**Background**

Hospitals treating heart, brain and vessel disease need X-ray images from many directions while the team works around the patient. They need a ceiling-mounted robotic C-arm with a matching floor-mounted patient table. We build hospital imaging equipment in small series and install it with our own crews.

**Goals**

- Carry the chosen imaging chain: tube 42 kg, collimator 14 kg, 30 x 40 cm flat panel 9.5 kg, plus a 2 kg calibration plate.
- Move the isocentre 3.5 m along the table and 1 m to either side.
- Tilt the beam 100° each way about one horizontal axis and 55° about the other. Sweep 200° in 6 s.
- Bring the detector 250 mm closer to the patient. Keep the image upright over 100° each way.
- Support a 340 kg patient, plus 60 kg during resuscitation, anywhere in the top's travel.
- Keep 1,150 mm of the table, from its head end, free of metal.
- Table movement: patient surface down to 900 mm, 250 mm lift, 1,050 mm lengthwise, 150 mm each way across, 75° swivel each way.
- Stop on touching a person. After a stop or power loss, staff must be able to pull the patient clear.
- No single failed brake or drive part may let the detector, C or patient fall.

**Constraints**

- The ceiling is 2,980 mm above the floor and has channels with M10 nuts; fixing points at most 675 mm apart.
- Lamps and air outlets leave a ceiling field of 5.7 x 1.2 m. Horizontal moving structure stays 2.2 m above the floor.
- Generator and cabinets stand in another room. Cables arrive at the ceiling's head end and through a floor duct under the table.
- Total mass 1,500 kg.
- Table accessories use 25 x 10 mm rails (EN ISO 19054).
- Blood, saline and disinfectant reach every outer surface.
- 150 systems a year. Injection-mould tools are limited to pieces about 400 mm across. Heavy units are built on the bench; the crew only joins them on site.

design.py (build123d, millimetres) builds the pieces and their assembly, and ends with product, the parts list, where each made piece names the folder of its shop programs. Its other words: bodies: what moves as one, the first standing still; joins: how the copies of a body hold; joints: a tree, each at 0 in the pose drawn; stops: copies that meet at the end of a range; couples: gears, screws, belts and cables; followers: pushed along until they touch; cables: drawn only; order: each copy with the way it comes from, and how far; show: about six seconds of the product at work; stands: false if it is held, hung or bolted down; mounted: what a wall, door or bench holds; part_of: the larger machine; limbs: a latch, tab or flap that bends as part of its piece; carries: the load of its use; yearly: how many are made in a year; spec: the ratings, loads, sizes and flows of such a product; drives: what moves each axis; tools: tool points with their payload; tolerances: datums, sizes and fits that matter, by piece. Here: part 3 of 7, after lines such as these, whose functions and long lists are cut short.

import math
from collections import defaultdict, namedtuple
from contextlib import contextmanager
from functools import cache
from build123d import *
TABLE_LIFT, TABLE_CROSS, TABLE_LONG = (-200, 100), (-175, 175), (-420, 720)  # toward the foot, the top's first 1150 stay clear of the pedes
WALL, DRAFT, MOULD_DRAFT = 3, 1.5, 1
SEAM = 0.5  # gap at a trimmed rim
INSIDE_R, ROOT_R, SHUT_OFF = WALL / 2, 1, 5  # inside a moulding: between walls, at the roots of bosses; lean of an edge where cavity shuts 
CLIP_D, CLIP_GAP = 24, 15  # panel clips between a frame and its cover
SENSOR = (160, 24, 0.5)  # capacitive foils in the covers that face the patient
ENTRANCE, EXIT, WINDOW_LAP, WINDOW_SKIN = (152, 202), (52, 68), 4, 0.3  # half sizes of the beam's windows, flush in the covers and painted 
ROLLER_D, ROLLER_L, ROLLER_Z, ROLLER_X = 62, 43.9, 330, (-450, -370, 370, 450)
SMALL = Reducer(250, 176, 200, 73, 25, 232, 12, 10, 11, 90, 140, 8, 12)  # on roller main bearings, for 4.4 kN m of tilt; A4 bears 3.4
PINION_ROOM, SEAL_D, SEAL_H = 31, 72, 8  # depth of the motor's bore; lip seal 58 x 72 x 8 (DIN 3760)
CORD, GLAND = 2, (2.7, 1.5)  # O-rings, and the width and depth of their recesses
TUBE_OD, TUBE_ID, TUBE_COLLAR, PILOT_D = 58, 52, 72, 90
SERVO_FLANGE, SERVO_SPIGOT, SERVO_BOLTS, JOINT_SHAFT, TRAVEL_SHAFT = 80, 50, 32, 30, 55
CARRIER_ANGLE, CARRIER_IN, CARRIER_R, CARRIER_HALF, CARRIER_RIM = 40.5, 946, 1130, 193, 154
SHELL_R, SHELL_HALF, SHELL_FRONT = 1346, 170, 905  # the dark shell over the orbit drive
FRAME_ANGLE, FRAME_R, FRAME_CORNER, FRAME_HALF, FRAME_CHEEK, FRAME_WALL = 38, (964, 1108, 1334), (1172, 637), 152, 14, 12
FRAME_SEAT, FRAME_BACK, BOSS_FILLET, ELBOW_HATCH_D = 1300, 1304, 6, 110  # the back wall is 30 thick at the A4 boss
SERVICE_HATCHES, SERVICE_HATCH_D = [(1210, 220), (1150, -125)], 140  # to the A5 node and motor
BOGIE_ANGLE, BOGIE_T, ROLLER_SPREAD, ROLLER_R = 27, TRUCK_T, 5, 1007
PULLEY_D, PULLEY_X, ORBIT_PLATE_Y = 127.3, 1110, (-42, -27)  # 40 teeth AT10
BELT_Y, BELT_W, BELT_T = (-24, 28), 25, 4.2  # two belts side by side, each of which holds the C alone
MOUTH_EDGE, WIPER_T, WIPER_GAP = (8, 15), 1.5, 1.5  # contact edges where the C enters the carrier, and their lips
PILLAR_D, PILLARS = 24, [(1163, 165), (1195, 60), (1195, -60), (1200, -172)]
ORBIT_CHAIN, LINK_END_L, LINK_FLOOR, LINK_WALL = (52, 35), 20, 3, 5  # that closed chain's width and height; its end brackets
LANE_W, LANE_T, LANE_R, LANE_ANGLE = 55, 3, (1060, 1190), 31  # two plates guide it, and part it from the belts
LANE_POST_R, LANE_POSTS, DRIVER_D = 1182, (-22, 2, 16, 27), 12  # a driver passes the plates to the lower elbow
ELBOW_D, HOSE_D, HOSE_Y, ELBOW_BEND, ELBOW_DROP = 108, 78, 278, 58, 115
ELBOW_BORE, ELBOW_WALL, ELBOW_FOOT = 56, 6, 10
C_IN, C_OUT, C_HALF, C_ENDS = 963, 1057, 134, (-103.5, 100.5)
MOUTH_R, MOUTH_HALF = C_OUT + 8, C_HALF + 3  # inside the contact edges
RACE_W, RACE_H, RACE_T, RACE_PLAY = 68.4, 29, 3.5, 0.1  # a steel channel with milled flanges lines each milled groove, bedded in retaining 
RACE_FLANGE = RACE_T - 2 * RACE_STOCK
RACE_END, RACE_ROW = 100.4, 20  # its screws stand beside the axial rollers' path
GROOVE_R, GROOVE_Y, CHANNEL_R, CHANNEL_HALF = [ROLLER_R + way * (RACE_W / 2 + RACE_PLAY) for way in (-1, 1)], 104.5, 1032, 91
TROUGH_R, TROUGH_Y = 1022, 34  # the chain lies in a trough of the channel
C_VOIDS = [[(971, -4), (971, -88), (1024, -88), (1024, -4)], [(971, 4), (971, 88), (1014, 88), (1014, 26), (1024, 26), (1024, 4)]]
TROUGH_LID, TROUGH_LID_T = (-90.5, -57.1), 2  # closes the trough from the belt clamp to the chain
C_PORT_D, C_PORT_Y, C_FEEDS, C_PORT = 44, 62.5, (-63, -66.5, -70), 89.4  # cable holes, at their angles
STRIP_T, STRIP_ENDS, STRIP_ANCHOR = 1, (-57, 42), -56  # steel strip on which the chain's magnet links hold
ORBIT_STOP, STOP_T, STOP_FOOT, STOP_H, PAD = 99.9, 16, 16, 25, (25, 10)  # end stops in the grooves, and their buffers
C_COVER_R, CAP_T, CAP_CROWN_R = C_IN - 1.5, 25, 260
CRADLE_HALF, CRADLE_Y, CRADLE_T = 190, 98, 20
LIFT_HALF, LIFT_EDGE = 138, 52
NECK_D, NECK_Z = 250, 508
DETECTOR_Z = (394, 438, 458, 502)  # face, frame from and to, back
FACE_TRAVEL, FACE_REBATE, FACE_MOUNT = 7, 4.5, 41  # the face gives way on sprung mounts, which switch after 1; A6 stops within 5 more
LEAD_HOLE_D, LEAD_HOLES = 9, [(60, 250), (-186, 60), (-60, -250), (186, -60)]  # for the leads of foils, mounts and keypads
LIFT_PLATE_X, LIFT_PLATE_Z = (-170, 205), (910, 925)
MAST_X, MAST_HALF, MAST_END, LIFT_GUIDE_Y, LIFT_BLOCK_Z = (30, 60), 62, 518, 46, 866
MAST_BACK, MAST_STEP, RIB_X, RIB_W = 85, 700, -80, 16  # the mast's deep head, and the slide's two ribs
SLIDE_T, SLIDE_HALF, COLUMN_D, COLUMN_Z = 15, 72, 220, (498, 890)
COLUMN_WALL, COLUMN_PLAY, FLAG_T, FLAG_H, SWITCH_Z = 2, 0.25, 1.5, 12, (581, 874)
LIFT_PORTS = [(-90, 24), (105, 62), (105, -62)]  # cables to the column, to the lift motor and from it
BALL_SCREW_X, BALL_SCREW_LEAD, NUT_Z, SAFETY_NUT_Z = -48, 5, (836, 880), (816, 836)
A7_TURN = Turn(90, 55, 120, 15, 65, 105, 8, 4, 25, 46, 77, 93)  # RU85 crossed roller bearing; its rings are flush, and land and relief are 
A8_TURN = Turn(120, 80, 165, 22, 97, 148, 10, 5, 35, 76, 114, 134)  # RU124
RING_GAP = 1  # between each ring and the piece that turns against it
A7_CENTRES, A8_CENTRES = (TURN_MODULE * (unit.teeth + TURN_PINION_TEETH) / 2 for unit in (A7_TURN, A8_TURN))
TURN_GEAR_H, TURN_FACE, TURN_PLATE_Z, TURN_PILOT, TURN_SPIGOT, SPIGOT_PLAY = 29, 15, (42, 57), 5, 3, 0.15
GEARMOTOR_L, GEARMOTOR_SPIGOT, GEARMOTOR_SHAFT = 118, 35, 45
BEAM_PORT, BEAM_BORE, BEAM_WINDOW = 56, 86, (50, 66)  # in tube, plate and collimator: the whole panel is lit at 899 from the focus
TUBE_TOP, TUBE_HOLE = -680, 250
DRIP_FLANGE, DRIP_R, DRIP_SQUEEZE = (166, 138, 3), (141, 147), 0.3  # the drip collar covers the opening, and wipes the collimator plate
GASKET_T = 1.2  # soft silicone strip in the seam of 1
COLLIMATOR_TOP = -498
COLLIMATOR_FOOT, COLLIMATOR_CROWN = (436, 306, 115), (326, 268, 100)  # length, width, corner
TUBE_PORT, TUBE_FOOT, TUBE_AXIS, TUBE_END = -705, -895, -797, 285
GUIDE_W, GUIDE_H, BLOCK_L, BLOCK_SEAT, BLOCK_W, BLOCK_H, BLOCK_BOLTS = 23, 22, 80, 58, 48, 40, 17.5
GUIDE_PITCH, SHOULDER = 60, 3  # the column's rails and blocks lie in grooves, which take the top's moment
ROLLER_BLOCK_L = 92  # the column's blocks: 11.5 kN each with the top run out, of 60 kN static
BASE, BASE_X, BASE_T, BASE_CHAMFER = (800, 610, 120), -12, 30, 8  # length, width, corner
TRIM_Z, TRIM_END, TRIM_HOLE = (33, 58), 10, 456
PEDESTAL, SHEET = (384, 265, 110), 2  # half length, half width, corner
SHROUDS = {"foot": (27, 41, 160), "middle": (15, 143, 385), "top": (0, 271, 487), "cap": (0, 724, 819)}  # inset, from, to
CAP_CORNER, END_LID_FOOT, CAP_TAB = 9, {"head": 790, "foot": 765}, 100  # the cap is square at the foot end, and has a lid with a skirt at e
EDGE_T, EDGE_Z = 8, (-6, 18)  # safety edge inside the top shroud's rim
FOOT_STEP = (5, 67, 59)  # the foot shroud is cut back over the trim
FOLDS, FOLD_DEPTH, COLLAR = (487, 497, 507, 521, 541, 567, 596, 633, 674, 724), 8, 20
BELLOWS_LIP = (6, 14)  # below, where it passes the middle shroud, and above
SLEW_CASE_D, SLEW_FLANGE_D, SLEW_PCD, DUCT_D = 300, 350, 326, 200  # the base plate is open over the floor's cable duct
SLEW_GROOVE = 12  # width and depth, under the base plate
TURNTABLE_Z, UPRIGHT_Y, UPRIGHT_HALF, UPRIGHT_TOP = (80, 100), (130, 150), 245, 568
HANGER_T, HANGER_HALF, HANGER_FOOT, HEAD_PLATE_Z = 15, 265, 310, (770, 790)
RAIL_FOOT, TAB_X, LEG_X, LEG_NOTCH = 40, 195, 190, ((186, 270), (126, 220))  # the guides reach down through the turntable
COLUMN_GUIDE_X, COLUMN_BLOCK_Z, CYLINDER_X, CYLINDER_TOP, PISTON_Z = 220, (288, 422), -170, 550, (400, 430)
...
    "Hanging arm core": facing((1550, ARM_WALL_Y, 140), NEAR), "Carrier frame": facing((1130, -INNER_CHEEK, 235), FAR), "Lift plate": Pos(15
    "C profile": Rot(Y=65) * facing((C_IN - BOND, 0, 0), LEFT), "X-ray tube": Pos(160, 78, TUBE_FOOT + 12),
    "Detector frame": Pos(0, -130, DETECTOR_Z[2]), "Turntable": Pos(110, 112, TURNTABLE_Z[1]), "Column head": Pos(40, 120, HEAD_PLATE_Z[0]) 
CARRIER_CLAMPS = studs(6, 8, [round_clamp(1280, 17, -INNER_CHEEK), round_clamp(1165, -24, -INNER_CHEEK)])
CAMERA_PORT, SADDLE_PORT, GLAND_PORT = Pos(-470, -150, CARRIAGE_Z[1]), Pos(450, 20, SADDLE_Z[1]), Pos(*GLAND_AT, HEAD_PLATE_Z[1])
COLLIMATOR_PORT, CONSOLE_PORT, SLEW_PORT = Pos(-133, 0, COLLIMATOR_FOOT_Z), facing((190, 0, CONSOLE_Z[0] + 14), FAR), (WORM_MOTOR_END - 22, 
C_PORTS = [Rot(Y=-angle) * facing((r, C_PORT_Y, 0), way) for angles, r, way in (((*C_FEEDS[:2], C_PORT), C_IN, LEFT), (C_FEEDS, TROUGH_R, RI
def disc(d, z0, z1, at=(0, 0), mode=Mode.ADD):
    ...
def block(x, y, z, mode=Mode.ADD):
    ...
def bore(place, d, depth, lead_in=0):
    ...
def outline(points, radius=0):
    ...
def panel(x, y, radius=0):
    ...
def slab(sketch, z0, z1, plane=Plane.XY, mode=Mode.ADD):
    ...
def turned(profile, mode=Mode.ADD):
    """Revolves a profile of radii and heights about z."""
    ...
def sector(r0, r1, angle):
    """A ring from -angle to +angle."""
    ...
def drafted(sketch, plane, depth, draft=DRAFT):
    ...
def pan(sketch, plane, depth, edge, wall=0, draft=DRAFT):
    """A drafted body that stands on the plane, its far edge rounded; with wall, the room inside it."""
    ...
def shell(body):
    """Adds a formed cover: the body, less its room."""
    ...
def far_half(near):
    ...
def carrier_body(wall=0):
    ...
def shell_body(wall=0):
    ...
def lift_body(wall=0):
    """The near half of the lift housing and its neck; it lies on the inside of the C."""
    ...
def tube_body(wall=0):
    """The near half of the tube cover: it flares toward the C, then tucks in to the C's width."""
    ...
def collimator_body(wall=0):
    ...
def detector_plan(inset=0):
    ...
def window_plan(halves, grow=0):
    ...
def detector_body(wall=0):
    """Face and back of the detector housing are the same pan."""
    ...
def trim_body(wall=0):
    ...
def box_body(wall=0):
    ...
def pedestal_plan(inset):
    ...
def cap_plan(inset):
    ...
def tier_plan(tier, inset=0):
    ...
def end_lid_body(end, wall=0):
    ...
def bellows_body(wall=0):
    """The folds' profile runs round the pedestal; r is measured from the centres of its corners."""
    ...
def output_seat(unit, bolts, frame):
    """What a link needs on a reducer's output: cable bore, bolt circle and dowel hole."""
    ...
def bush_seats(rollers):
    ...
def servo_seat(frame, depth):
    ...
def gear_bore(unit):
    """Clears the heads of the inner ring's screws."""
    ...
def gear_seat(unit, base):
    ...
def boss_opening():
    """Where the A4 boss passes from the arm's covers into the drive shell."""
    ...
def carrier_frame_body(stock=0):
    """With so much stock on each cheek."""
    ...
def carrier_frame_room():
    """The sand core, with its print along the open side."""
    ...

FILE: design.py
@cache
def make_carrier_frame():
    with BuildPart() as frame:
        add(carrier_frame_body())
        with Locations(A4_OUTPUT):
            disc(PILOT_D - 0.06, 0, 4)
        add(carrier_frame_room(), mode=CUT)
        output_seat(SMALL, A4_BOLTS, A4_OUTPUT)
        for bogie in BOGIES:
            for seat, dowel in zip(BOGIE_ROLLERS, BOGIE_DOWELS):
                bore(bogie * seat * FLIP, ROLLER_D + 4, FRAME_CHEEK)
                bore(bogie * dowel, DOWEL_D, FRAME_CHEEK, 0.5)
        for elbow in ELBOWS:
            bore(elbow, ELBOW_BORE, FRAME_CHEEK)
            bore(elbow * Pos(Z=-2 * FRAME_HALF) * FLIP, ELBOW_HATCH_D, FRAME_CHEEK)
        for hatch in on_side(SERVICE_HATCHES, FRAME_HALF):
            bore(hatch, SERVICE_HATCH_D, FRAME_CHEEK)
        tapped_holes(BOGIE_BOLTS.at(*BOGIES), *SHELL_CLIPS, CARRIER_END_BOLTS.at(CARRIER_END, FLIP * CARRIER_END), CARRIER_CLAMPS)
        tapped_holes(studs(5, FRAME_CHEEK, EARTH["Carrier frame"].seats))  # through, so that tap and gauge come from outside
        clearance_holes(PILLAR_BOLTS, ELBOW_BOLTS.at(*ELBOWS), tray_bolts(FRAME_CHEEK).at(CARRIER_TRAY), JUNCTION_BOLTS.at(JUNCTION, CONVERTER), LANE_BOLTS)
    return frame.part


@cache
def make_roller_bogie():
    with BuildPart() as bogie:
        slab(panel((970, 1094), both(122), 16), 0, BOGIE_T)
        clearance_holes(BOGIE_BOLTS)
        bush_seats(BOGIE_ROLLERS)
        pin_holes(under(BOGIE_DOWELS))
        tapped_holes(BOGIE_CLIP)
    return bogie.part


@cache
def make_orbit_drive_plate():
    with BuildPart() as plate:
        slab(outline([(1038, -175), (1186, -195), (1220, -195), (1220, 70), (1176, 190), (1038, 175)], 12), -ORBIT_PLATE_Y[1], -ORBIT_PLATE_Y[0], SIDE)
        servo_seat(A5_MOTOR, 15)
        clearance_holes(ORBIT_PLATE_BOLTS)
        tapped_holes(IDLERS, READ_HEAD_BOLTS.at(ORBIT_READ_HEAD))
    return plate.part


@cache
def make_chain_guide():
    with BuildPart() as plate:
        with BuildSketch(mode=Mode.PRIVATE) as side:
            add(sector(*LANE_R, LANE_ANGLE))
            fillet(side.vertices(), 6)
        slab(side.sketch, -LANE_Y[1], LANE_T - LANE_Y[1], SIDE)
        clearance_holes(Bolts(5, 0, LANE_T, on_side(LANE_POINTS, LANE_Y[1])), LINK_SIDE_BOLTS.at(CARRIER_LINK_END))
        bore(ELBOWS[1] * ELBOW_BOLTS.seats[1] * Pos(Z=2 * FRAME_HALF), DRIVER_D, 2 * FRAME_HALF)
    return plate.part


@cache
def make_pillar():
    length = FRAME_HALF - FRAME_CHEEK + ORBIT_PLATE_Y[0]
    with BuildPart() as pillar:
        disc(PILLAR_D, 0, length)
        chamfer(pillar.edges().filter_by(GeomType.CIRCLE), 0.5)
        tapped_holes(studs(10, 21, [FLIP, Pos(Z=length)]))
    return pillar.part


@cache
def make_carrier_cover():
    with BuildPart() as cover:
        shell(carrier_body)
    return cover.part


@cache
def carrier_end_body(wall=0):
    """A U round the C; its top follows the ends of the carrier's covers."""
    rise = math.tan(math.radians(CARRIER_ANGLE - FRAME_ANGLE))
    cheek = [(C_OUT + 8, FRAME_HALF - FRAME_CHEEK), (FRAME_R[0], FRAME_HALF - FRAME_CHEEK), (FRAME_R[0], CARRIER_RIM - 0.5), (CARRIER_R, CARRIER_RIM - 0.5)]
    with BuildPart() as body:
        with BuildSketch(Plane.XY.offset(0.2)):
            add(outline(cheek + [(x, -y) for x, y in reversed(cheek)], 6 if wall else 5))
            if wall:
                offset(amount=-wall)
        extrude(amount=60, taper=MOULD_DRAFT)
        with BuildSketch(SIDE) as side:
            add(outline([(900, -10), (CARRIER_R, -10), (CARRIER_R, CARRIER_R * rise), (900, 900 * rise)]))
            fillet(side.vertices().sort_by(Axis.Y)[-1], 18)
            if wall:
                offset(amount=-wall)
        extrude(amount=200, both=True, mode=KEEP)
    return body.part


def screw_wells(wall=0):
    """The wells in which the carrier end's screws sit; with wall, the towers round them."""
    with BuildPart() as wells:
        with Locations(*(seat * Pos(Z=-2 * wall) for seat in CARRIER_END_BOLTS.seats)):
            Cone(6 + wall, 7.2 + wall, 60, align=LOW)
        if not wall:
            fillet(wells.edges().group_by(Axis.Z)[0], ROOT_R)
    return wells.part


def carrier_end_room():
    """What the core forms: all inside the walls and round the two towers."""
    with BuildPart() as room:
        add(carrier_end_body(WALL))
        add(screw_wells(2.5), mode=CUT)
        roof = room.faces().filter_by(lambda face: face.normal_at().Z > 0.5)
        fillet([e for e in roof.edges() if sum(e in face.edges() for face in roof) == 1], INSIDE_R)
    return room.part

@cache
def make_carrier_end():
    """Closes the carrier round the C."""
    with BuildPart() as end:
        add(carrier_end_body())
        add(carrier_end_room(), mode=CUT)
        add(screw_wells(2.5) & (carrier_end_body() + Pos(Z=-10) * carrier_end_body()))
        add([screw_wells(), CARRIER_END.inverse() * carrier_frame_body()], mode=CUT)
        clearance_holes(CARRIER_END_BOLTS)
    return end.part


def drive_shell(elbows):
    with BuildPart() as cover:
        shell(shell_body)
        block((SHELL_FRONT, 1400), (-200, -SEAM), both(800), KEEP)
        with Locations(Location(SIDE)):
            disc(2 * CARRIER_R + 4, 0, 200, mode=CUT)
        add(boss_opening(), mode=CUT)
        for elbow in elbows:
            bore(elbow * Pos(Z=30), ELBOW_D + 4, 30)
    return cover.part


@cache
def make_drive_shell_near():
    return drive_shell(ELBOWS)


@cache
def make_drive_shell_far():
    return far_half(drive_shell([]))


ELBOW_MOUTH = facing((0, -ELBOW_DROP, HOSE_Y - FRAME_HALF), NEAR)


def elbow_pipe(d, foot=0, mouth=0):
    """A bent round form, which starts and ends so far inside the elbow's faces."""
    rise = ELBOW_MOUTH.position.Z
    with BuildPart() as pipe:
        with BuildLine(Plane.YZ) as path:
            FilletPolyline((0, foot), (0, rise), (mouth - ELBOW_DROP, rise), radius=ELBOW_BEND)
        sweep(Pos(Z=foot) * Face(Wire.make_circle(d / 2)), path.line)
    return pipe.part


@cache
def elbow_body():
    with BuildPart() as body:
        add(elbow_pipe(ELBOW_D))
        fillet(body.faces().sort_by(Axis.Y)[0].edges(), 6)
    return body.part


@cache
def make_hose_elbow():
    with BuildPart() as elbow:
        add(elbow_body())
        add(elbow_pipe(ELBOW_D - 2 * ELBOW_WALL, ELBOW_FOOT, ELBOW_WALL), mode=CUT)
        bore(FLIP, ELBOW_BORE, ELBOW_FOOT)
        bore(ELBOW_MOUTH, HOSE_D, ELBOW_WALL)
        tapped_holes(ELBOW_BOLTS)
    return elbow.part


# ================================================================ Made pieces: C


def along_c(section, ends, mode=Mode.ADD):
    revolve(Rot(Y=-ends[1]) * section, Axis.Y, ends[1] - ends[0], mode=mode)


@cache
def make_c_profile():
    with BuildPart() as c:
        with BuildSketch(mode=Mode.PRIVATE) as section:
            add(outline(c_section()))
            for void in C_VOIDS:
                add(outline(void), mode=CUT)
        along_c(section.sketch, C_ENDS)
        for port in C_PORTS:
            bore(port * Pos(Z=1), C_PORT_D, 12)
        tapped_holes(LIFT_BOLTS, TUBE_BOLTS, C_CAP_CLIPS.at(*C_CAPS), *(bolts.at(*BELT_CLAMPS) for bolts in BELT_CLAMP_BOLTS), LINK_END_BOLTS.at(C_LINK_END), STRIP_BOLTS, TROUGH_CLIPS, EARTH["C profile"])
        tapped_holes(RACE_BOLTS.at(HERE, FLIP), STOP_BOLTS.at(*STOP_BLOCKS).at(HERE, FLIP))
    return c.part


@cache
def make_race():  # the radial rollers run on its flanges, the axial ones on its web
    with BuildPart() as race:
        with BuildSketch(mode=Mode.PRIVATE) as section:
            for half, web, mode in ((RACE_W / 2, GROOVE_Y, Mode.ADD), (RACE_W / 2 - RACE_FLANGE, RACE_Y, CUT)):
                add(panel([ROLLER_R + r for r in both(half)], (-GROOVE_Y - RACE_H, -web)), mode=mode)
        along_c(section.sketch, both(RACE_END))
        clearance_holes(RACE_BOLTS.at(FLIP), STOP_BOLTS.at(*STOP_BLOCKS).at(FLIP))
    return race.part


@cache
def make_orbit_stop():
    side = [(RACE_ROW + 10, 0), (RACE_ROW + 10, STOP_FOOT), (PAD[0] / 2, STOP_FOOT), (PAD[0] / 2, STOP_H)]
    with BuildPart() as stop:
        slab(outline(side + [(-x, z) for x, z in reversed(side)], 0.5), *both(STOP_T / 2), SIDE)
        clearance_holes(STOP_BOLTS)
        tapped_holes(STOP_PAD)
    return stop.part


@cache
def make_chain_strip():
    with BuildPart() as strip:
        along_c(panel((CHAIN_BED - STRIP_T, CHAIN_BED), [C_PORT_Y + y for y in both(ORBIT_CHAIN[0] / 2)]), STRIP_ENDS)
        clearance_holes(Bolts(4, 0, LINK_END_BOLTS.grip, LINK_END_BOLTS.seats).at(C_LINK_END), STRIP_BOLTS)
    return strip.part


def trough_lid_section():
    half, foot, top = ORBIT_CHAIN[0] / 2, TROUGH_R + 0.1, TROUGH_R + STRIP_T + ORBIT_CHAIN[1] + 0.1
    side = [(top, half), (foot, half), (foot, half - TROUGH_LID_T), (top - TROUGH_LID_T, half - TROUGH_LID_T)]
    return side + [(r, -y) for r, y in reversed(side)]


@cache
def make_trough_lid():  # as high and wide as the chain, so that the trough is always full where it enters the carrier's lower end
    with BuildPart() as lid:
        along_c(Pos(Y=C_PORT_Y) * outline(trough_lid_section()), TROUGH_LID)
    return lid.part


@cache
def c_cap_body(crowned, wall=0):
    """Closes an end of the C; the cap at the detector's end is twice as long, and crowned."""
    height = 2 * CAP_T if crowned else CAP_T
    with BuildPart() as body:
        with BuildSketch():
            add(panel((C_IN + wall, C_OUT - wall), both(C_HALF - wall), 7 - wall))
        extrude(amount=height + 5 if crowned else height - wall, taper=MOULD_DRAFT)
        if crowned:
            with Locations(facing((C_IN - 5, 0, height - CAP_CROWN_R), RIGHT)):
                disc(2 * (CAP_CROWN_R - wall), 0, C_OUT - C_IN + 10, mode=KEEP)
        fillet(body.faces().sort_by(Axis.Z)[-1].edges(), 5 - wall)
    return body.part


@cache
def make_c_cap_tube_end():
    with BuildPart() as cap:
        shell(lambda wall: c_cap_body(False, wall))
    return cap.part


@cache
def make_c_cap_detector_end():
    with BuildPart() as cap:
        shell(lambda wall: c_cap_body(True, wall))
        with BuildPart(mode=Mode.PRIVATE) as bosses:  # for the panel clips
            with Locations(*(seat * Pos(Z=CAP_T - WALL) for seat in C_CAP_CLIPS.seats)):
                Cone(10.5, 11, 25, align=LOW)
                Cone(8.3, 7.8, 25, align=LOW, mode=CUT)
            add(c_cap_body(True), mode=KEEP)
        add(bosses.part)
        fillet(cap.edges(Select.NEW).filter_by(lambda edge: c_cap_body(True, WALL).is_inside(edge @ 0.5, 0.01)), ROOT_R)
    return cap.part


def cradle_rail(height, bolts):
    """Fits the inside of the C, and gives a flat seat at this height."""
    with BuildPart() as rail:
        with BuildSketch(SIDE):
            Circle(C_IN - 0.03)
            add(panel(both(CRADLE_HALF), (height, C_OUT)), mode=KEEP)
        extrude(amount=CRADLE_T / 2, both=True)
        clearance_holes(bolts.at(Pos(Y=-CRADLE_Y)))
    return rail.part


@cache
def make_lift_cradle_rail():
    return cradle_rail(LIFT_PLATE_Z[1], LIFT_BOLTS)


@cache
def make_tube_cradle_rail():
    with BuildPart() as rail:
        add(cradle_rail(-TUBE_FOOT, TUBE_BOLTS.at(FLIP)))
        tapped_holes(TUBE_SPACERS.at(Pos(Y=-CRADLE_Y) * FLIP))
    return rail.part


def cradle_opening(way):
    """Where a cover that lies on the C lets the cradle rails through, at the top (1) or at the bottom (-1)."""
    with BuildPart() as opening:
        block(both(CRADLE_HALF + 8), both(CRADLE_Y + 12), (way * 926, way * 1000))
    return opening.part


def cable_opening():
    with BuildPart() as opening:
        block((356, 464), both(C_PORT_Y + 26), (-1000, -832))
    return opening.part


def port_openings():
    """Under the collimator; a shallow, wider step at the seam lets the router's collet in."""
    openings = []
    for length, width in ((TUBE_HOLE + 60, 36), (TUBE_HOLE, TUBE_HOLE)):
        with BuildPart(mode=Mode.PRIVATE) as opening:
            block(both(length / 2), both(width / 2), (TUBE_TOP - 20, TUBE_TOP + 1))
        openings.append(opening.part)
    return openings


@cache
def make_tube_cover_near():
    with BuildPart() as cover:
        shell(tube_body)
        block(both(700), (-300, -SEAM), (-1000, 0), KEEP)
        add([*port_openings(), cradle_opening(-1), cable_opening()], mode=CUT)
        clearance_holes(TUBE_COVER_BOLTS)
    return cover.part


@cache
def make_tube_cover_far():
    return far_half(make_tube_cover_near())


@cache
def make_drip_collar():  # four pegs centre it in the opening's corners; it is bedded in sealant, and peeled off for a change of tube
    (x, y, thick), (inner, outer), tip = DRIP_FLANGE, DRIP_R, TUBE_PORT + TURN_PLATE_Z[0] + DRIP_SQUEEZE
    with BuildPart() as collar:
        add(drafted(panel(both(x), both(y), 36), Plane.XY.offset(TUBE_TOP), thick, 3))
        turned([(0, TUBE_TOP + thick), (outer, TUBE_TOP + thick), (outer - 1, tip), (0, tip)])
        turned([(0, TUBE_TOP), (outer + 0.2, TUBE_TOP), (outer, TUBE_TOP + thick), (0, TUBE_TOP + thick)])
        turned([(0, TUBE_TOP), (inner, TUBE_TOP), (outer - 2.5, tip), (0, tip)], CUT)
        with Locations(*grid(both(TUBE_HOLE / 2 - 4.2), both(TUBE_HOLE / 2 - 4.2), TUBE_TOP)):
            Cone(3.7, 4, WALL, align=HIGH)
    return collar.part


def turn_motor(unit):
    return Pos(A7_CENTRES if unit is A7_TURN else A8_CENTRES, 0, TURN_PLATE_Z[1])


def turn_seat(unit, z):
    """What the plate of an image rotation needs: a land and a pilot for the bearing's inner ring, its screws and the gearmotor's seat."""
    base, (low, high) = Pos(Z=z), (z + face for face in TURN_PLATE_Z)
    disc(unit.land, low - RING_GAP, low)
    disc(unit.bore - 0.04, low - TURN_PILOT, low)
    disc(unit.hole, low - TURN_PILOT, high, mode=CUT)
    bore(base * turn_motor(unit), GEARMOTOR_SPIGOT + 0.04, high - low, 0.5)
    tapped_holes(inner_ring_bolts(unit).at(base), GEARMOTOR_BOLTS.at(base * turn_motor(unit)))


@cache
def make_collimator_plate():
    length, width, corner = COLLIMATOR_FOOT
    with BuildPart() as plate:
        slab(panel(both(length / 2 - 2), both(width / 2 - 2), corner - 2), *(TUBE_PORT + z for z in TURN_PLATE_Z))
        turn_seat(A8_TURN, TUBE_PORT)
        bore(Pos(Z=COLLIMATOR_FOOT_Z), BEAM_BORE, 13)
        for seat in ring(A8_TURN.outer_pcd, A8_TURN.bolts, COLLIMATOR_FOOT_Z, 180 / A8_TURN.bolts):
            bore(seat, 11, 15)  # lets the key reach the bearing's screws
        bore(COLLIMATOR_PORT, GROMMET_D, 15)
        tapped_holes(COLLIMATOR_BOLTS.at(ABOUT))
    return plate.part


@cache
def make_collimator_cover():
    with BuildPart() as cover:
        shell(collimator_body)
        split(bisect_by=Plane.XY.offset(COLLIMATOR_FOOT_Z + SEAM))
        slab(window_plan(EXIT), COLLIMATOR_TOP - WALL - 1, COLLIMATOR_TOP + 1, mode=CUT)
    return cover.part


# ================================================================ Made pieces: detector lift


@cache
def make_lift_plate():
    top = LIFT_PLATE_Z[1]
    with BuildPart() as plate:
        slab(panel(LIFT_PLATE_X, both(LIFT_HALF - WALL - CLIP_GAP), 30), *LIFT_PLATE_Z)
        bore(A6_MOTOR, SERVO_SPIGOT + 2, 15)
        bore(Pos(BALL_SCREW_X, 0, top), 22, 15)
        for port in LIFT_PORTS:
            bore(Pos(*port, top), GROMMET_D, 15)
        clearance_holes(LIFT_BOLTS, MAST_BOLTS, SUPPORT_BOLTS)
        tapped_holes(LIFT_MOTOR_BOLTS.at(A6_MOTOR), *LIFT_CLIPS, BRAKE_SPACERS, EARTH["Lift plate"])
    return plate.part


@cache
def make_lift_mast():
    with BuildPart() as mast:
        block(MAST_X, both(MAST_HALF), (MAST_END, LIFT_PLATE_Z[0]))
        block((MAST_X[1], MAST_BACK), both(MAST_HALF), (MAST_STEP, LIFT_PLATE_Z[0]))
        tapped_holes(MAST_BOLTS, guide_bolts(LIFT_GUIDE_L - 50).at(*LIFT_GUIDES), END_SWITCH_BOLTS.at(*END_SWITCHES))
    return mast.part


@cache
def make_lift_slide():
    ends = DETECTOR_Z[2] + TURN_PLATE_Z[1], LIFT_BLOCK_Z + BLOCK_L / 2
    with BuildPart() as slide:
        slab(panel(both(SLIDE_HALF), ends, 2), SLIDE_X - SLIDE_T, SLIDE_X, Plane.YZ)
        for middle in both(LIFT_GUIDE_Y):
            block((RIB_X, SLIDE_X - SLIDE_T), [middle + y for y in both(RIB_W / 2)], ends)
        slab(panel(both(32), (580, 790), 20), SLIDE_X - SLIDE_T, SLIDE_X, Plane.YZ, CUT)
        clearance_holes(block_bolts(SLIDE_T).at(*LIFT_BLOCKS))
        tapped_holes(NUT_BOLTS, SLIDE_BOLTS.at(A7_BASE), FLAG_BOLTS.at(FLAG))
    return slide.part


@cache
def make_switch_flag():  # cuts the beam of each end switch 1 mm before the lift's stop
    tip = sum(MAST_X) / 2 + 1.5 - FLAG.position.X
    side = [(-SLIDE_T / 2, 14), (SLIDE_T / 2, 14), (20, FLAG_H / 2), (tip, FLAG_H / 2)]
    with BuildPart() as flag:
        slab(outline(side + [(x, -y) for x, y in reversed(side)], 1), 0, FLAG_T)
        clearance_holes(FLAG_BOLTS)
    return flag.part


@cache
def make_column_plate():
    with BuildPart() as plate:
        disc(COLUMN_D - 2 * (COLUMN_WALL + COLUMN_PLAY), *(DETECTOR_Z[2] + z for z in TURN_PLATE_Z))
        turn_seat(A7_TURN, DETECTOR_Z[2])
        clearance_holes(SLIDE_BOLTS.at(A7_BASE))
        tapped_holes(SLEEVE_BOLTS)
    return plate.part


@cache
def make_column_sleeve():  # slides up for the A7 drive
    with BuildPart() as sleeve:
        disc(COLUMN_D, *COLUMN_Z)
        disc(COLUMN_D - 2 * COLUMN_WALL, *COLUMN_Z, mode=CUT)
        clearance_holes(SLEEVE_BOLTS)
    return sleeve.part


@cache
def make_lift_cover_near():
    with BuildPart() as cover:
        shell(lift_body)
        block(both(600), (-200, -SEAM), (NECK_Z, 1000), KEEP)
        add(cradle_opening(1), mode=CUT)
    return cover.part


@cache
def make_lift_cover_far():
    with BuildPart() as cover:
        add(far_half(make_lift_cover_near()))
        bore(RETRACT_SEAT, PANEL_HOLE, WALL)
    return cover.part


@cache
def make_detector_frame():
    with BuildPart() as frame:
        slab(detector_plan(), DETECTOR_Z[1] + FACE_TRAVEL, DETECTOR_Z[2])
        slab(detector_plan(FACE_REBATE), *DETECTOR_Z[1:3])
        disc(gear_bore(A7_TURN), *DETECTOR_Z[1:3], mode=CUT)
        gear_seat(A7_TURN, A7_BASE)
        for x in (-1, 1):
            for y, end in ((-1, 205), (1, 155)):
                slab(outline([(x * 20, y * 90), (x * 90, y * 20), (x * 175, y * 20), (x * 175, y * end), (x * 20, y * end)], 18), *DETECTOR_Z[1:3], mode=CUT)
        for hole in LEAD_HOLES:
            disc(LEAD_HOLE_D, *DETECTOR_Z[1:3], hole, CUT)
        tapped_holes(PANEL_BOLTS, FACE_MOUNTS, BACK_CLIPS, BOARD_SPACERS.at(DETECTOR_GUARD), EARTH["Detector frame"])
    return frame.part


def detector_pan():
    shell(detector_body)
    split(bisect_by=Plane.XY.offset(SEAM))


@cache
def make_detector_face():
    with BuildPart() as cover:
        detector_pan()
        slab(window_plan(ENTRANCE), 0, 60, mode=CUT)
    return cover.part


@cache
def make_detector_back():
    with BuildPart() as cover:
        detector_pan()
        disc(COLUMN_D + 6, 0, 60, mode=CUT)
        for keypad in KEYPADS:
            bore(Pos(Z=-DETECTOR_Z[2]) * keypad * Pos(Z=1), LEAD_HOLE_D, 2 * WALL)
    return cover.part


# ================================================================ Made pieces: table


@cache
def make_base_plate():
    length, width, corner = BASE
    with BuildPart() as base:
        slab(panel([BASE_X + x for x in both(length / 2)], both(width / 2), corner), 0, BASE_T)
        chamfer(base.faces().sort_by(Axis.Z)[-1].edges(), BASE_CHAMFER)
        disc(DUCT_D, 0, BASE_T, mode=CUT)
        disc(18, 0, BASE_T, SLEW_PORT, CUT)  # cable to the slew drive
        groove = panel((DUCT_D / 2 - 10, math.hypot(*SLEW_PORT)), both(SLEW_GROOVE / 2))  # leads it there from the duct
        slab(Rot(Z=math.degrees(math.atan2(SLEW_PORT[1], SLEW_PORT[0]))) * groove, 0, SLEW_GROOVE, mode=CUT)
        clearance_holes(ANCHORS)
        tapped_holes(SLEW_BOLTS)
    return base.part


def leg_notches(*sides):
    """Where the guides and the hangers' legs pass, toward the head (-1) or the foot (1)."""
    xs, ys = LEG_NOTCH
    return [panel([side * x for x in xs], [way * y for y in ys], 5) for side in sides for way in (-1, 1)]


@cache
def make_base_trim():
    with BuildPart() as trim:
        shell(trim_body)
        block((-500, TRIM_END), both(400), TRIM_Z, KEEP)
        disc(TRIM_HOLE, *TRIM_Z, mode=CUT)
        for notch in leg_notches(-1):  # under the foot shroud
            slab(notch, *TRIM_Z, mode=CUT)
        clearance_holes(TRIM_BOLTS)
    return trim.part


@cache
def make_turntable():
    with BuildPart() as plate:
        with BuildSketch(Plane.XY.offset(TURNTABLE_Z[0])):
            add(pedestal_plan(SHROUDS["foot"][0] + SHEET))
            add(panel(both(400), both(215)), mode=KEEP)
            add(leg_notches(-1, 1), mode=CUT)
        extrude(amount=20)
        disc(60, *TURNTABLE_Z, mode=CUT)
        clearance_holes(TURNTABLE_BOLTS, UPRIGHT_BOLTS.at(HERE, ABOUT), POST_BOLTS.at(HERE, ABOUT), tray_bolts(20).at(TABLE_TRAY))
        tapped_holes(CYLINDER_BOLTS, TRIM_SPACERS, SHROUD_BOLTS["foot"].at(HERE, ABOUT), CONNECTOR_BOLTS.at(TABLE_CONNECTOR), EARTH["Turntable"])
    return plate.part


def guide_grooves(width, y):
    for middle in both(COLUMN_GUIDE_X):
        block([middle + x for x in both(width / 2 + 0.05)], y, (0, HEAD_PLATE_Z[0]), CUT)


def legged(half, inner, foot, low, top):
    """A side of the column: a plate whose two legs reach down to foot."""
    side = [(inner, low), (inner, foot), (half, foot), (half, top)]
    with BuildSketch() as plate:
        add(outline(side + [(-x, z) for x, z in reversed(side)]))
        fillet([v for v in plate.vertices() if v.Y != low], 3)
        with Locations(*((x, low - 6) for x in both(inner - 6))):
            Circle(9, mode=CUT)  # frees the inside corner for the mill
    return plate.sketch


@cache
def make_upright():
    with BuildPart() as upright:
        slab(legged(UPRIGHT_HALF, TAB_X, RAIL_FOOT, TURNTABLE_Z[1], UPRIGHT_TOP), -UPRIGHT_Y[1], -UPRIGHT_Y[0], SIDE)
        slab(panel(both(140), (190, 490), 60), -UPRIGHT_Y[1], -UPRIGHT_Y[0], SIDE, CUT)
        guide_grooves(GUIDE_W, (RAIL_SEAT, UPRIGHT_Y[1]))
        tapped_holes(UPRIGHT_BOLTS, UPRIGHT_WALL_BOLTS.at(HERE, ABOUT), guide_bolts(COLUMN_GUIDE_L).at(*COLUMN_GUIDES))
        clearance_holes(FUSE_BOX_BOLTS.at(ABOUT))
    return upright.part


@cache
def make_hanger():
    with BuildPart() as hanger:
        slab(legged(HANGER_HALF, LEG_X, COLUMN_BLOCK_Z[0] - ROLLER_BLOCK_L / 2, HANGER_FOOT, HEAD_PLATE_Z[0]), -HANGER_Y - HANGER_T, -HANGER_Y, SIDE)
        slab(panel(both(140), (390, 690), 60), -HANGER_Y - HANGER_T, -HANGER_Y, SIDE, CUT)
        guide_grooves(BLOCK_W, (HANGER_Y, HANGER_Y + SHOULDER))
        clearance_holes(block_bolts(HANGER_T - SHOULDER).at(*COLUMN_BLOCKS))
        tapped_holes(HANGER_BOLTS, HANGER_WALL_BOLTS.at(HERE, ABOUT))
    return hanger.part


def end_wall(x, half, low, high, bolts, side=75, sill=90):
    """Ties two sides of the column together, and takes the top's roll in its own plane."""
    with BuildPart() as wall:
        slab(panel(both(half), (low, high), 3), x, x + bolts.grip, Plane.YZ)
        slab(panel(both(half - side), (low + sill, high - 90), 60), x, x + bolts.grip, Plane.YZ, CUT)
        clearance_holes(bolts)
    return wall.part


@cache
def make_upright_wall():
    return end_wall(UPRIGHT_HALF, UPRIGHT_Y[1], TURNTABLE_Z[1], UPRIGHT_TOP, UPRIGHT_WALL_BOLTS)


@cache
def make_hanger_wall():
    with BuildPart() as wall:
        add(end_wall(HANGER_HALF, HANGER_Y + HANGER_T + 4, HANGER_FOOT, HEAD_PLATE_Z[0], HANGER_WALL_BOLTS, 56, 66))
        tapped_holes(HEAD_BOLTS)
    return wall.part


def pin_holes(places):
    for place in places:
        bore(place, DOWEL_D, 20, 0.5)


def gearmotor_seat(frame):
    bore(frame, FLOAT_SPIGOT + 0.04, 20, 0.5)
    tapped_holes(FLOAT_MOTOR_BOLTS.at(frame))


def motor_pocket():
    return panel(both(FLOAT_FLANGE / 2 + 3), both(FLOAT_FLANGE / 2 + 3), 9)

@cache
def make_column_head():
    with BuildPart() as plate:
        with BuildSketch(Plane.XY.offset(HEAD_PLATE_Z[0])):
            add(pedestal_plan(SHEET + 0.3))
            add(panel((0, END_LID_X["foot"][0] - 1), both(PEDESTAL[1] - SHEET - 0.3)))
            add(panel((END_LID_X["foot"][0] - 1, PEDESTAL[0]), both(PEDESTAL[1])), mode=CUT)
            add(cap_plan(WALL + 2))
            add(panel(both(PEDESTAL[0] - SHEET), both(CAP_TAB - 2), 3))
        extrude(amount=20)
        slab(motor_pocket(), HEAD_PLATE_Z[0], CROSS_MOTOR.position.Z, mode=CUT)
        gearmotor_seat(CROSS_MOTOR)
        bore(GLAND_PORT, GROMMET_D, 20)
        clearance_holes(HANGER_BOLTS.at(HERE, ABOUT), HEAD_BOLTS.at(HERE, ABOUT), ROD_BOLTS)
        tapped_holes(CROSS_STOP_BOLTS.at(*CROSS_STOPS), guide_bolts(CROSS_GUIDE_L).at(*CROSS_GUIDES), SHROUD_BOLTS["cap"].at(HERE, ABOUT), LID_SPACERS, EARTH["Column head"])
    return plate.part


@cache
def make_middle_lid():  # what passes its slots drains off the closed head plate, through the cap's notches
    with BuildPart() as lid:
        with BuildSketch(Plane.XY.offset(LID_Z[0])):
            add(panel((CROSS_GUIDE_X[0] + LID_GAP, CROSS_GUIDE_X[1] - LID_GAP), both(PEDESTAL[1] - SHEET - 1), 2))
            Circle(FLOAT_PINION_D / 2 + 4, mode=CUT)
            for x, length, width in ((CROSS_DOG_X, DOG[0], DOG[1] + 3), (RISER_X, 0, RISER_D)):
                with Locations((x, 0)):
                    SlotCenterToCenter(2 * (TABLE_CROSS[1] + BUFFER_STROKE) + length, width, rotation=90, mode=CUT)
        extrude(amount=LID_Z[1] - LID_Z[0])
        clearance_holes(LID_BOLTS["middle"])
    return lid.part


def tab_opening():
    """Where the cap reaches up to its screws, through the skirt of the foot end's lid."""
    with BuildPart() as opening:
        block((PEDESTAL[0] - 10, PEDESTAL[0] + 10), both(CAP_TAB + SEAM), (SHROUDS["cap"][1], HEAD_PLATE_Z[1] + SEAM))
    return opening.part


def end_lid(end):
    with BuildPart() as lid:
        shell(lambda wall: end_lid_body(end, wall))
        block(END_LID_X[end], both(400), SHROUDS["cap"][1:], KEEP)
        if end == "foot":
            add(tab_opening(), mode=CUT)
        clearance_holes(LID_BOLTS[end])
    return lid.part


@cache
def make_head_end_lid():
    return end_lid("head")


@cache
def make_foot_end_lid():
    return end_lid("foot")


def post_section():
    face = PEDESTAL[0] - SHROUDS["middle"][0] - SHEET
    return [(328, 100), (352, 100), (352, 165), (face, 180), (face, 355), (face - 16, 355), (345, 220), (328, 150)]


@cache
def make_shroud_post():
    with BuildPart() as post:
        slab(outline(post_section()), *both(90), SIDE)
        tapped_holes(POST_BOLTS, SHROUD_BOLTS["middle"].at(HERE, ABOUT))
    return post.part


def shroud(tier):
    """The near half of a tier of the pedestal."""
    _, low, high = SHROUDS[tier]
    with BuildPart() as half:
        slab(tier_plan(tier), low, high)
        slab(tier_plan(tier, SHEET), low, high, mode=CUT)
        block(both(400), (-SEAM, 400), (low, high), CUT)
        if tier == "foot":
            start, end, z = FOOT_STEP
            slab(outline([(-400, low), (end, low), (start + 12, z), (-400, z)]), 0, 400, SIDE, CUT)
        if tier == "cap":
            for xs in ((-400, CROSS_GUIDE_X[0] + LID_GAP), (CROSS_GUIDE_X[1] - LID_GAP, 400)):
                block(xs, both(400), (HEAD_PLATE_Z[1], high), CUT)
            block((END_LID_X["foot"][0] - SEAM, 400), (-400, -CAP_TAB), (END_LID_FOOT["foot"], high), CUT)
        if tier in SHROUD_BOLTS:
            clearance_holes(SHROUD_BOLTS[tier])
    return half.part


@cache
def make_foot_shroud_near():
    return shroud("foot")


@cache
def make_foot_shroud_far():
    return far_half(shroud("foot"))


@cache
def make_middle_shroud():
    return shroud("middle")


@cache
def make_top_shroud():
    return shroud("top")


@cache
def make_column_cap_near():
    return shroud("cap")


@cache
def make_column_cap_far():
    return far_half(shroud("cap"))


@cache
def make_bellows():
    """The near half. With its cap and its shroud it makes one side of the moving cover, which comes off sideways at any height."""
    with BuildPart() as bellows:
        shell(bellows_body)
        slab(pedestal_plan(BELLOWS_LIP[0]), FOLDS[0] - 50, FOLDS[0] - 20, mode=CUT)
        slab(pedestal_plan(BELLOWS_LIP[1]), FOLDS[-1] + 20, FOLDS[-1] + 50, mode=CUT)
        split(bisect_by=SIDE.offset(SEAM))
    return bellows.part


@cache
def make_saddle():
    with BuildPart() as saddle:
        slab(panel(SADDLE_X, both(SADDLE_HALF), 20), *SADDLE_Z)
        disc(RISER_D + 4, *SADDLE_Z, (RISER_X, 0), CUT)
        bore(SADDLE_PORT, GROMMET_D, 20)
        gearmotor_seat(LONG_MOTOR)
        clearance_holes(block_bolts(20).at(*CROSS_BLOCKS), SADDLE_BOLTS, DOG_BOLTS.at(*DOGS))
        tapped_holes(float_rack_bolts(CROSS_RACK_L, CROSS_RACK_H).at(CROSS_RACK), BOX_SPACERS)
    return saddle.part


@cache
def make_stop_dog():
    length, thick, height = DOG
    with BuildPart() as dog:
        slab(panel(both(length / 2), (0, height), 1), *both(thick / 2), SIDE)
        tapped_holes(DOG_BOLTS)
    return dog.part


@cache
def make_float_stop():
    thick, width, height = FLOAT_STOP
    with BuildPart() as stop:
        slab(panel(both(width / 2), (0, height), 1), *both(thick / 2), Plane.YZ)
        clearance_holes(CROSS_STOP_BOLTS)
        tapped_holes(FLOAT_BUFFER_STUD)
    return stop.part


@cache
def make_seam_strap():
    thick, length, height = STRAP
    face = PEDESTAL[0] - SHEET
    with BuildPart() as strap:
        slab(panel(both(length / 2), [STRAP_Z + z for z in both(height / 2)], 4), face - thick, face, Plane.YZ)
        tapped_holes(SHROUD_BOLTS["top"].at(HERE, ABOUT))
    return strap.part


@cache
def make_drive_box():
    with BuildPart() as box:
        shell(box_body)
        clearance_holes(BOX_BOLTS)
        bore(RELEASE_SEAT, PANEL_HOLE, WALL)
    return box.part


@cache
def make_box_flap():
    with BuildPart() as flap:
        slab(panel(both(35), both(17), 3), 0, 2)
    return flap.part


@cache
def make_deck():
    with BuildPart() as deck:
        slab(panel(FRAME_X, both(DECK_HALF), 3), *DECK_Z)
        clearance_holes(LONG_GUIDE_BOLTS.at(*LONG_GUIDES))
        tapped_holes(DECK_BOLTS.at(HERE, Pos(X=sum(FRAME_X)) * ABOUT), LONG_STOP_BOLTS.at(*LONG_STOPS), TOP_BOLTS, float_rack_bolts(LONG_RACK_L, LONG_RACK_H).at(LONG_RACK), EARTH["Deck"])
    return deck.part


@cache
def make_frame_side_far():
    with BuildPart() as side:
        slab(outline(FRAME_SECTION), *FRAME_X, Plane.YZ)
        for place in on_side([(x, FRAME_PORT_Z) for x in FRAME_PORTS], TABLE_HALF):
            bore(place, PORT_D, 8)
        clearance_holes(DECK_BOLTS)
        tapped_holes(SIDE_RAIL_BOLTS, END_BOLTS)
    return side.part


@cache
def make_frame_side_near():
    return far_half(make_frame_side_far())


@cache
def make_frame_end():
    with BuildPart() as end:
        slab(panel(both(TABLE_HALF), TABLE_Z, 5), FRAME_X[1], FRAME_X[1] + END_T, Plane.YZ)
        clearance_holes(END_BOLTS.at(HERE, Pos(Y=-552)))
        tapped_holes(FOOT_RAIL_BOLTS)
    return end.part


@cache
def make_foot_cover():
    with BuildPart() as cover:
        for grow, mode in ((SHEET, Mode.ADD), (0, CUT)):
            with BuildSketch(mode=Mode.PRIVATE) as section:
                add(panel(both(TABLE_HALF + SEAM + grow), (FOOT_COVER_Z, TABLE_Z[1] + grow)))
                fillet(section.vertices().group_by(Axis.Y)[-1], FOOT_COVER_BEND + grow)
            slab(section.sketch, MATTRESS_END + 2, FRAME_X[1] + END_T, Plane.YZ, mode)
    return cover.part


@cache
def make_side_rail():
    thick, high = ACCESSORY_RAIL
    with BuildPart() as rail:
        block(ACCESSORY_X, (RAIL_FACE - thick, RAIL_FACE), (ACCESSORY_Z - high / 2, ACCESSORY_Z + high / 2))
        clearance_holes(SIDE_RAIL_BOLTS)
    return rail.part


@cache
def make_foot_rail():
    thick, high = ACCESSORY_RAIL
    back = FRAME_X[1] + END_T + STANDOFF
    with BuildPart() as rail:
        block((back, back + thick), both(FOOT_RAIL_HALF), (ACCESSORY_Z - high / 2, ACCESSORY_Z + high / 2))
        clearance_holes(FOOT_RAIL_BOLTS)
    return rail.part


@cache
def make_rail_block():
    with BuildPart() as spacer:
        block(*(both(size / 2) for size in RAIL_BLOCK), (0, STANDOFF))
        clearance_holes(RAIL_BLOCK_BOLTS)
    return spacer.part


@cache
def make_rail_standoff():
    with BuildPart() as standoff:
        disc(14, 0, STANDOFF)
        chamfer(standoff.edges().filter_by(GeomType.CIRCLE), 0.5)
        disc(CLEARANCE[6], 0, STANDOFF, mode=CUT)
    return standoff.part


def body_plan(head, foot, half):
    neck, shoulder = TOP_SHOULDER
    side = [(head, HEAD_HALF)] * (head < neck) + [(neck, HEAD_HALF), (shoulder, half), (foot, half)]
    return outline(side + [(x, -y) for x, y in reversed(side)], 20)


@cache
def mattress_body(wall=0):
    return pan(body_plan(TOP_SHOULDER[0], MATTRESS_END, MATTRESS_HALF), Plane.XY.offset(TABLE_Z[1]), MATTRESS_T, MATTRESS_EDGE, wall, 0)


@cache
def make_mattress():
    with BuildPart() as mattress:
        add(mattress_body(TICKING))
        split(bisect_by=Plane.XY.offset(TABLE_Z[1] + TICKING))
    return mattress.part


@cache
def make_mattress_cover():
    """Polyurethane-coated knit; its seam with the base is taped, so no fluid reaches the foam."""
    with BuildPart() as cover:
        add(mattress_body())
        add(mattress_body(TICKING), mode=CUT)
    return cover.part


@cache
def make_mattress_base():  # the seam allowance is left off
    with BuildPart() as base:
        add(mattress_body(TICKING))
        split(bisect_by=Plane.XY.offset(TABLE_Z[1] + TICKING), keep=Keep.BOTTOM)
    return base.part


@cache
def make_head_rest():
    """Closed-cell foam in a seamless, sprayed polyurethane skin."""
    x0, x1, z = TOP_HEAD, TOP_SHOULDER[0] - 2, TABLE_Z[1]
    with BuildSketch() as side:
        add(outline([(x0, z), (x1, z), (x1 - 12, z + 60), (x1 - 36, z + HEAD_REST_H), (x0 + 3, z + HEAD_REST_H)]))
        fillet(side.vertices().group_by(Axis.Y)[-1], 22)
    with BuildPart() as rest:
        slab(side.sketch, *both(HEAD_HALF), SIDE)
        add(drafted(panel((x0 - 50, x1 + 50), both(HEAD_HALF)), Plane.XY.offset(z), HEAD_REST_H), mode=KEEP)
        slab(outline([(-100, z + 14), (100, z + 14), (112, z + 400), (-112, z + 400)], 88), x0, x1, Plane.YZ, CUT)
    return rest.part


# ================================================================ Made pieces: tableside controls


def clamp_section():
    """Hooks round a 25 x 10 rail whose face is at y = 0; the standoffs pass between its lips."""
    return [(-CLAMP_WEB, -24.5), (15, -24.5), (15, -8), (10.3, -8), (10.3, -12.8), (-0.2, -12.8), (-0.2, 12.5), (10.3, 12.5), (10.3, 8), (15, 8), (15, 21), (-CLAMP_WEB, 21)]


@cache
def make_rail_clamp():
    with BuildPart() as clamp:
        slab(outline(clamp_section()), *both(CLAMP_L / 2), Plane.YZ)
        clearance_holes(CLAMP_BOLTS)
        tapped_holes(CLAMP_SCREW)
    return clamp.part


def console_room(bay=False):
    """With bay, the front wall is thinned for the stop button's nut."""
    with BuildSketch() as room:
        add(panel(both(CONSOLE_L / 2 - 18), (10 - CONSOLE_W, -14), 10))
        if bay:
            add(panel([STOP_X + x for x in both(22)], (STOP_WALL - CONSOLE_W, -CONSOLE_W / 2), 9))
    return room.sketch


def console_half(z0, z1, room, bay=False):
    with BuildPart() as half:
        slab(panel(both(CONSOLE_L / 2), (-CONSOLE_W, 0), 14), z0, z1)
        slab(console_room(bay), *room, mode=CUT)
    return half.part


def key_notch(width):
    """Keeps a joystick's axes square to the console."""
    with BuildSketch() as notch:
        with Locations((0, PANEL_HOLE / 2 - 1)):
            SlotCenterToCenter(2, width, rotation=90)
    return notch.sketch


@cache
def make_console_top():
    low, mid, top = CONSOLE_Z
    with BuildPart() as housing:
        add(console_half(mid, top, (mid, top - 10)))
        fillet(housing.faces().sort_by(Axis.Z)[-1].edges(), 4)
        for seat in STICK_SEATS:
            bore(seat, PANEL_HOLE, PANEL_T)
            bore(seat * Pos(Z=-PANEL_T), 28, 10 - PANEL_T)
            slab(key_notch(KEY_D), -PANEL_T, 0, Plane(seat), CUT)
        tapped_holes(CONSOLE_BOLTS, CLAMP_BOLTS.at(*CONSOLE_CLAMPS), GUARD_BOLTS.at(*GUARDS))
    return housing.part


@cache
def make_console_base():
    low, mid, top = CONSOLE_Z
    with BuildPart() as housing:
        add(console_half(low, mid, (CONSOLE_BOARD.position.Z, mid), True))
        with BuildSketch(Plane.XY.offset(low + 4)) as floor:
            add(console_room(True))
            for seat in CONSOLE_BOARD_BOLTS.at(CONSOLE_BOARD).seats:
                with Locations((seat.position.X, seat.position.Y + math.copysign(10, seat.position.Y + CONSOLE_W / 2))):
                    SlotCenterToCenter(20, 7, rotation=90, mode=CUT)  # lugs for the board
            fillet([v for v in floor.vertices() if abs(v.X - CONSOLE_BOARD.position.X) < CONSOLE_PCB[0] / 2 and (v.Y > -14.1 or v.Y < 10.1 - CONSOLE_W)], 4.2)
        extrude(amount=6, mode=CUT)
        bore(CONSOLE_PORT, PORT_D, 14)
        clearance_holes(CONSOLE_BOLTS)
        bore(STOP_SEAT, PANEL_HOLE, STOP_WALL)
        tapped_holes(CONSOLE_BOARD_BOLTS.at(CONSOLE_BOARD))
    return housing.part


@cache
def make_guard_post():
    low, mid, top = CONSOLE_Z
    with BuildPart() as post:
        slab(outline([(0, low - 4), (0, top), (-18, top), (-33, GUARD_BAR[2]), (-33, low + 10), (-22, low - 4)], 4), 0, GUARD_T)
        bore(Pos(-GUARD_BAR[1], GUARD_BAR[2], GUARD_T), CLEARANCE[5], GUARD_T)
        clearance_holes(GUARD_BOLTS)
    return post.part


@cache
def make_guard_bar():
    length = GUARD_X[1] - GUARD_X[0] - GUARD_T
    with BuildPart() as bar:
        disc(GUARD_BAR[0], 0, length)
        tapped_holes(studs(5, 13, [FLIP, Pos(Z=length)]))
    return bar.part


@cache
def make_screen_post():
    with BuildPart() as post:
        slab(panel(both(45), (-48, 0), 14), -30, 12)
        disc(44, 12, POST_TOP.position.Z, (0, POST_TOP.position.Y))
        tapped_holes(CLAMP_BOLTS.at(Pos(Y=CLAMP_WEB)), PIVOT_BOLT.at(POST_TOP * Pos(Z=WASHER_T)))
    return post.part


@cache
def make_screen_link():
    with BuildPart() as link:
        with BuildSketch():
            with Locations((SCREEN_LINK / 2, 0)):
                SlotCenterToCenter(SCREEN_LINK, 46)
        extrude(amount=SCREEN_LINK_T)
        fillet(link.faces().sort_by(Axis.Z)[-1].edges(), 4)
        clearance_holes(PIVOT_HOLE)
        disc(SPRING_BORE, PIVOT_HOLE.grip, SCREEN_LINK_T, mode=CUT)
        tapped_holes(PIVOT_BOLT.at(Pos(SCREEN_LINK, 0, SCREEN_LINK_T + WASHER_T)))
    return link.part


@cache
def make_screen_head():
    face = Plane(SCREEN_FACE)
    with BuildPart() as head:
        with BuildSketch():
            Circle(23)
        with BuildSketch(face.offset(-8)):
            Circle(26)
        loft()
        slab(panel(both(47), both(47), 9), -8, 0, face)
        clearance_holes(VESA_BOLTS.at(SCREEN_FACE), PIVOT_HOLE)
        disc(SPRING_BORE, PIVOT_HOLE.grip, 200, mode=CUT)
        block(both(SPRING_BORE / 2), (0, SPRING_BORE), (SPRING_SILL, 200), CUT)
    return head.part


# ================================================================ Bought parts


@cache
def make_screw(kind, size, length):
    with BuildPart() as screw:
        r = size / 2
        shank = [(r, -length + 0.6), (r - 0.6, -length), (0, -length)]
        if kind == CAP:
            head, top = HEAD_D[size] / 2, size
            turned([(0, top), (head - size / 11, top), (head, 0.9 * top), (head, 0), (r, 0), *shank])
        elif kind == SUNK:
            top = 0
            turned([(0, 0), (1.12 * size, 0), (r, -0.62 * size), *shank])
        elif kind == SET:
            top = 0
            turned([(0, 0), (r, 0), *shank])
        else:
            head, top = (5.25 if size == 6 else 0.95 * size), 0.55 * size
            turned([(0, top), (0.4 * head, top), (0.9 * head, 0.4 * top), (head, 0.15 * top), (head, 0), (r, 0), *shank])
        with BuildSketch(Plane.XY.offset(top)):
            RegularPolygon((KEY_AF[size] if kind == CAP else 0.55 * size) / 2, 6, major_radius=False)
        extrude(amount=-(0.55 if kind == CAP else 0.35) * size, mode=CUT)
    return screw.part


@cache
def make_dowel(length):
    with BuildPart() as pin:
        disc(DOWEL_D, 0, length)
        chamfer(pin.edges().filter_by(GeomType.CIRCLE), 1)
    return pin.part


@cache
def make_diamond_pin():
    """Its shank is round. Its head bears only on two lands, toward y: it clocks a piece that a pilot or a dowel locates."""
    land, r = DIAMOND_LAND / 2, DOWEL_D / 2
    waist = land + r * math.tan(math.radians(DIAMOND_ANGLE))
    with BuildPart() as pin:
        disc(DOWEL_D, 0, DOWEL_DEPTH)
        disc(DIAMOND_D, DOWEL_DEPTH, 2 * DOWEL_DEPTH)
        rims = pin.edges().filter_by(GeomType.CIRCLE).sort_by(Axis.Z)
        chamfer([rims[0], rims[-1]], 1)
        for way in (-1, 1):
            slab(outline([(way * x, y) for x, y in ((land, r), (waist, 0), (land, -r), (DOWEL_D, -r), (DOWEL_D, r))]), DOWEL_DEPTH, 2 * DOWEL_DEPTH, mode=CUT)
    return pin.part


@cache
def make_washer(d, hole):
    with BuildPart() as washer:
        disc(d, 0, WASHER_T)
        disc(hole, 0, WASHER_T, mode=CUT)
    return washer.part


@cache
def make_nut(size, across, height):
    with BuildPart() as nut:
        with BuildSketch():
            RegularPolygon(across / 2, 6, major_radius=False)
            Circle(size / 2, mode=CUT)
        extrude(amount=height)
    return nut.part


@cache
def make_o_ring(inside):
    """As it is sold; its recess squeezes it by a quarter."""
    with BuildPart() as seal:
        with Locations((0, 0, GLAND[1] / 2)):
            Torus((inside + CORD) / 2, CORD / 2)
    return seal.part


@cache
def make_lip_seal():
    shaft, seat = TUBE_OD / 2, SEAL_D / 2 + 0.1
    with BuildPart() as seal:
        turned([(shaft + 1, SEAL_H), (seat, SEAL_H), (seat, 0), (seat - 2, 0), (seat - 2, 6), (shaft + 2.5, 6), (shaft + 2.5, 1), (shaft + 0.5, 1), (shaft - 0.1, 2.5)])
    return seal.part


@cache
def make_cable_gland():
    with BuildPart() as gland:
        disc(GROMMET_D + 2 * GLAND_SQUEEZE, -7, 0)
        disc(GROMMET_D + 8, 0, 5)
        disc(GROMMET_D - 3, -7, 5, mode=CUT)
    return gland.part


@cache
def make_stud(size, d, height, length=8):
    """An earth stud with its lug and nut, a screw plug, or a small buffer."""
    with BuildPart() as stud:
        disc(d, 0, height)
        chamfer(stud.edges().sort_by(Axis.Z)[-1], 1)
        if length:
            disc(size, -length, 0)
    return stud.part


@cache
def make_grommet(hole, flange):
    with BuildPart() as grommet:
        disc(hole + 0.2, -7, 0)
        if flange:
            disc(hole + 2 * flange, 0, 1.5)
        disc(hole - (6 if hole < C_PORT_D else 3), -7, 1.5, mode=CUT)
    return grommet.part


@cache
def make_bundle_clamp():
    """A lined, hinged ring on a post, drawn shut; the cables pass along x."""
    with BuildPart() as clamp:
        disc(6, -8, 0)
        disc(14, 0, CLAMP_RISE)
        with Locations(facing((0, 0, CLAMP_RISE), RIGHT)):
            disc(BUNDLE_D + 8, -8, 8)
            disc(BUNDLE_D, -8, 8, mode=CUT)
    return clamp.part


@cache
def make_proximity_sensor():
    with BuildPart() as foil:
        slab(panel(both(SENSOR[0] / 2), both(SENSOR[1] / 2), 5), 0, SENSOR[2])
    return foil.part


@cache
def make_safety_edge():
    """Stops the lift when it meets a foot, and narrows the gap to the middle shroud."""
    low, high = (SHROUDS["top"][1] + z for z in EDGE_Z)
    with BuildPart() as edge:
        slab(pedestal_plan(SHEET), low, high)
        slab(pedestal_plan(SHEET + EDGE_T), low, high, mode=CUT)
        block(both(400), (-SEAM, 400), (low, high), CUT)
    return edge.part


def groove_edge_plan():
    return panel((C_IN + 5, MOUTH_R), (MOUTH_HALF, MOUTH_HALF + MOUTH_EDGE[1]))


def channel_edge_plan():
    return panel((MOUTH_R, MOUTH_R + MOUTH_EDGE[1]), both(MOUTH_HALF + MOUTH_EDGE[1]))


def mouth_strip(thick, *plans):
    with BuildPart() as strip:
        for plan in plans:
            slab(plan, *both(thick / 2))
    return strip.part


@cache
def make_groove_edge():
    """The contact edges stop the orbit when a hand is carried against them."""
    return mouth_strip(MOUTH_EDGE[0], groove_edge_plan())


@cache
def make_channel_edge():
    return mouth_strip(MOUTH_EDGE[0], channel_edge_plan())


@cache
def make_groove_lip():
    """The lips wipe drapes and lines out of the C. Caps, stops and clamps flick them aside in passing, too lightly to switch the edges."""
    return mouth_strip(WIPER_T, groove_edge_plan(), panel([ROLLER_R + r for r in both(RACE_W / 2 - RACE_FLANGE - WIPER_GAP)], (RACE_Y + WIPER_GAP, MOUTH_HALF)))


def channel_lip(trough_r):
    half, floor, deep, y = CHANNEL_HALF - WIPER_GAP, CHANNEL_R + BELT_T + WIPER_GAP, trough_r + WIPER_GAP, TROUGH_Y + WIPER_GAP
    return mouth_strip(WIPER_T, channel_edge_plan(), outline([(MOUTH_R, -half), (floor, -half), (floor, y), (deep, y), (deep, half), (MOUTH_R, half)]))


@cache
def make_upper_channel_lip():
    """It reaches down into the trough."""
    return channel_lip(CHAIN_BED + 1.5)


@cache
def make_lower_channel_lip():
    """It is notched for the chain's back."""
    return channel_lip(CHAIN_BED + ORBIT_CHAIN[1])


@cache
def make_seam_gasket(end):
    """Stuck on the near tube cover's rim, from the opening down to the C: at the nose (-1) or at the tail (1)."""
    rims = make_tube_cover_near().faces().filter_by(Plane.XZ).group_by(Axis.Y)[-1].filter_by(lambda face: face.bounding_box().max.Z > TUBE_TOP - 1)
    with BuildPart() as gasket:
        extrude(rims.sort_by(Axis.X)[0 if end < 0 else -1], GASKET_T, FAR)
    return gasket.part
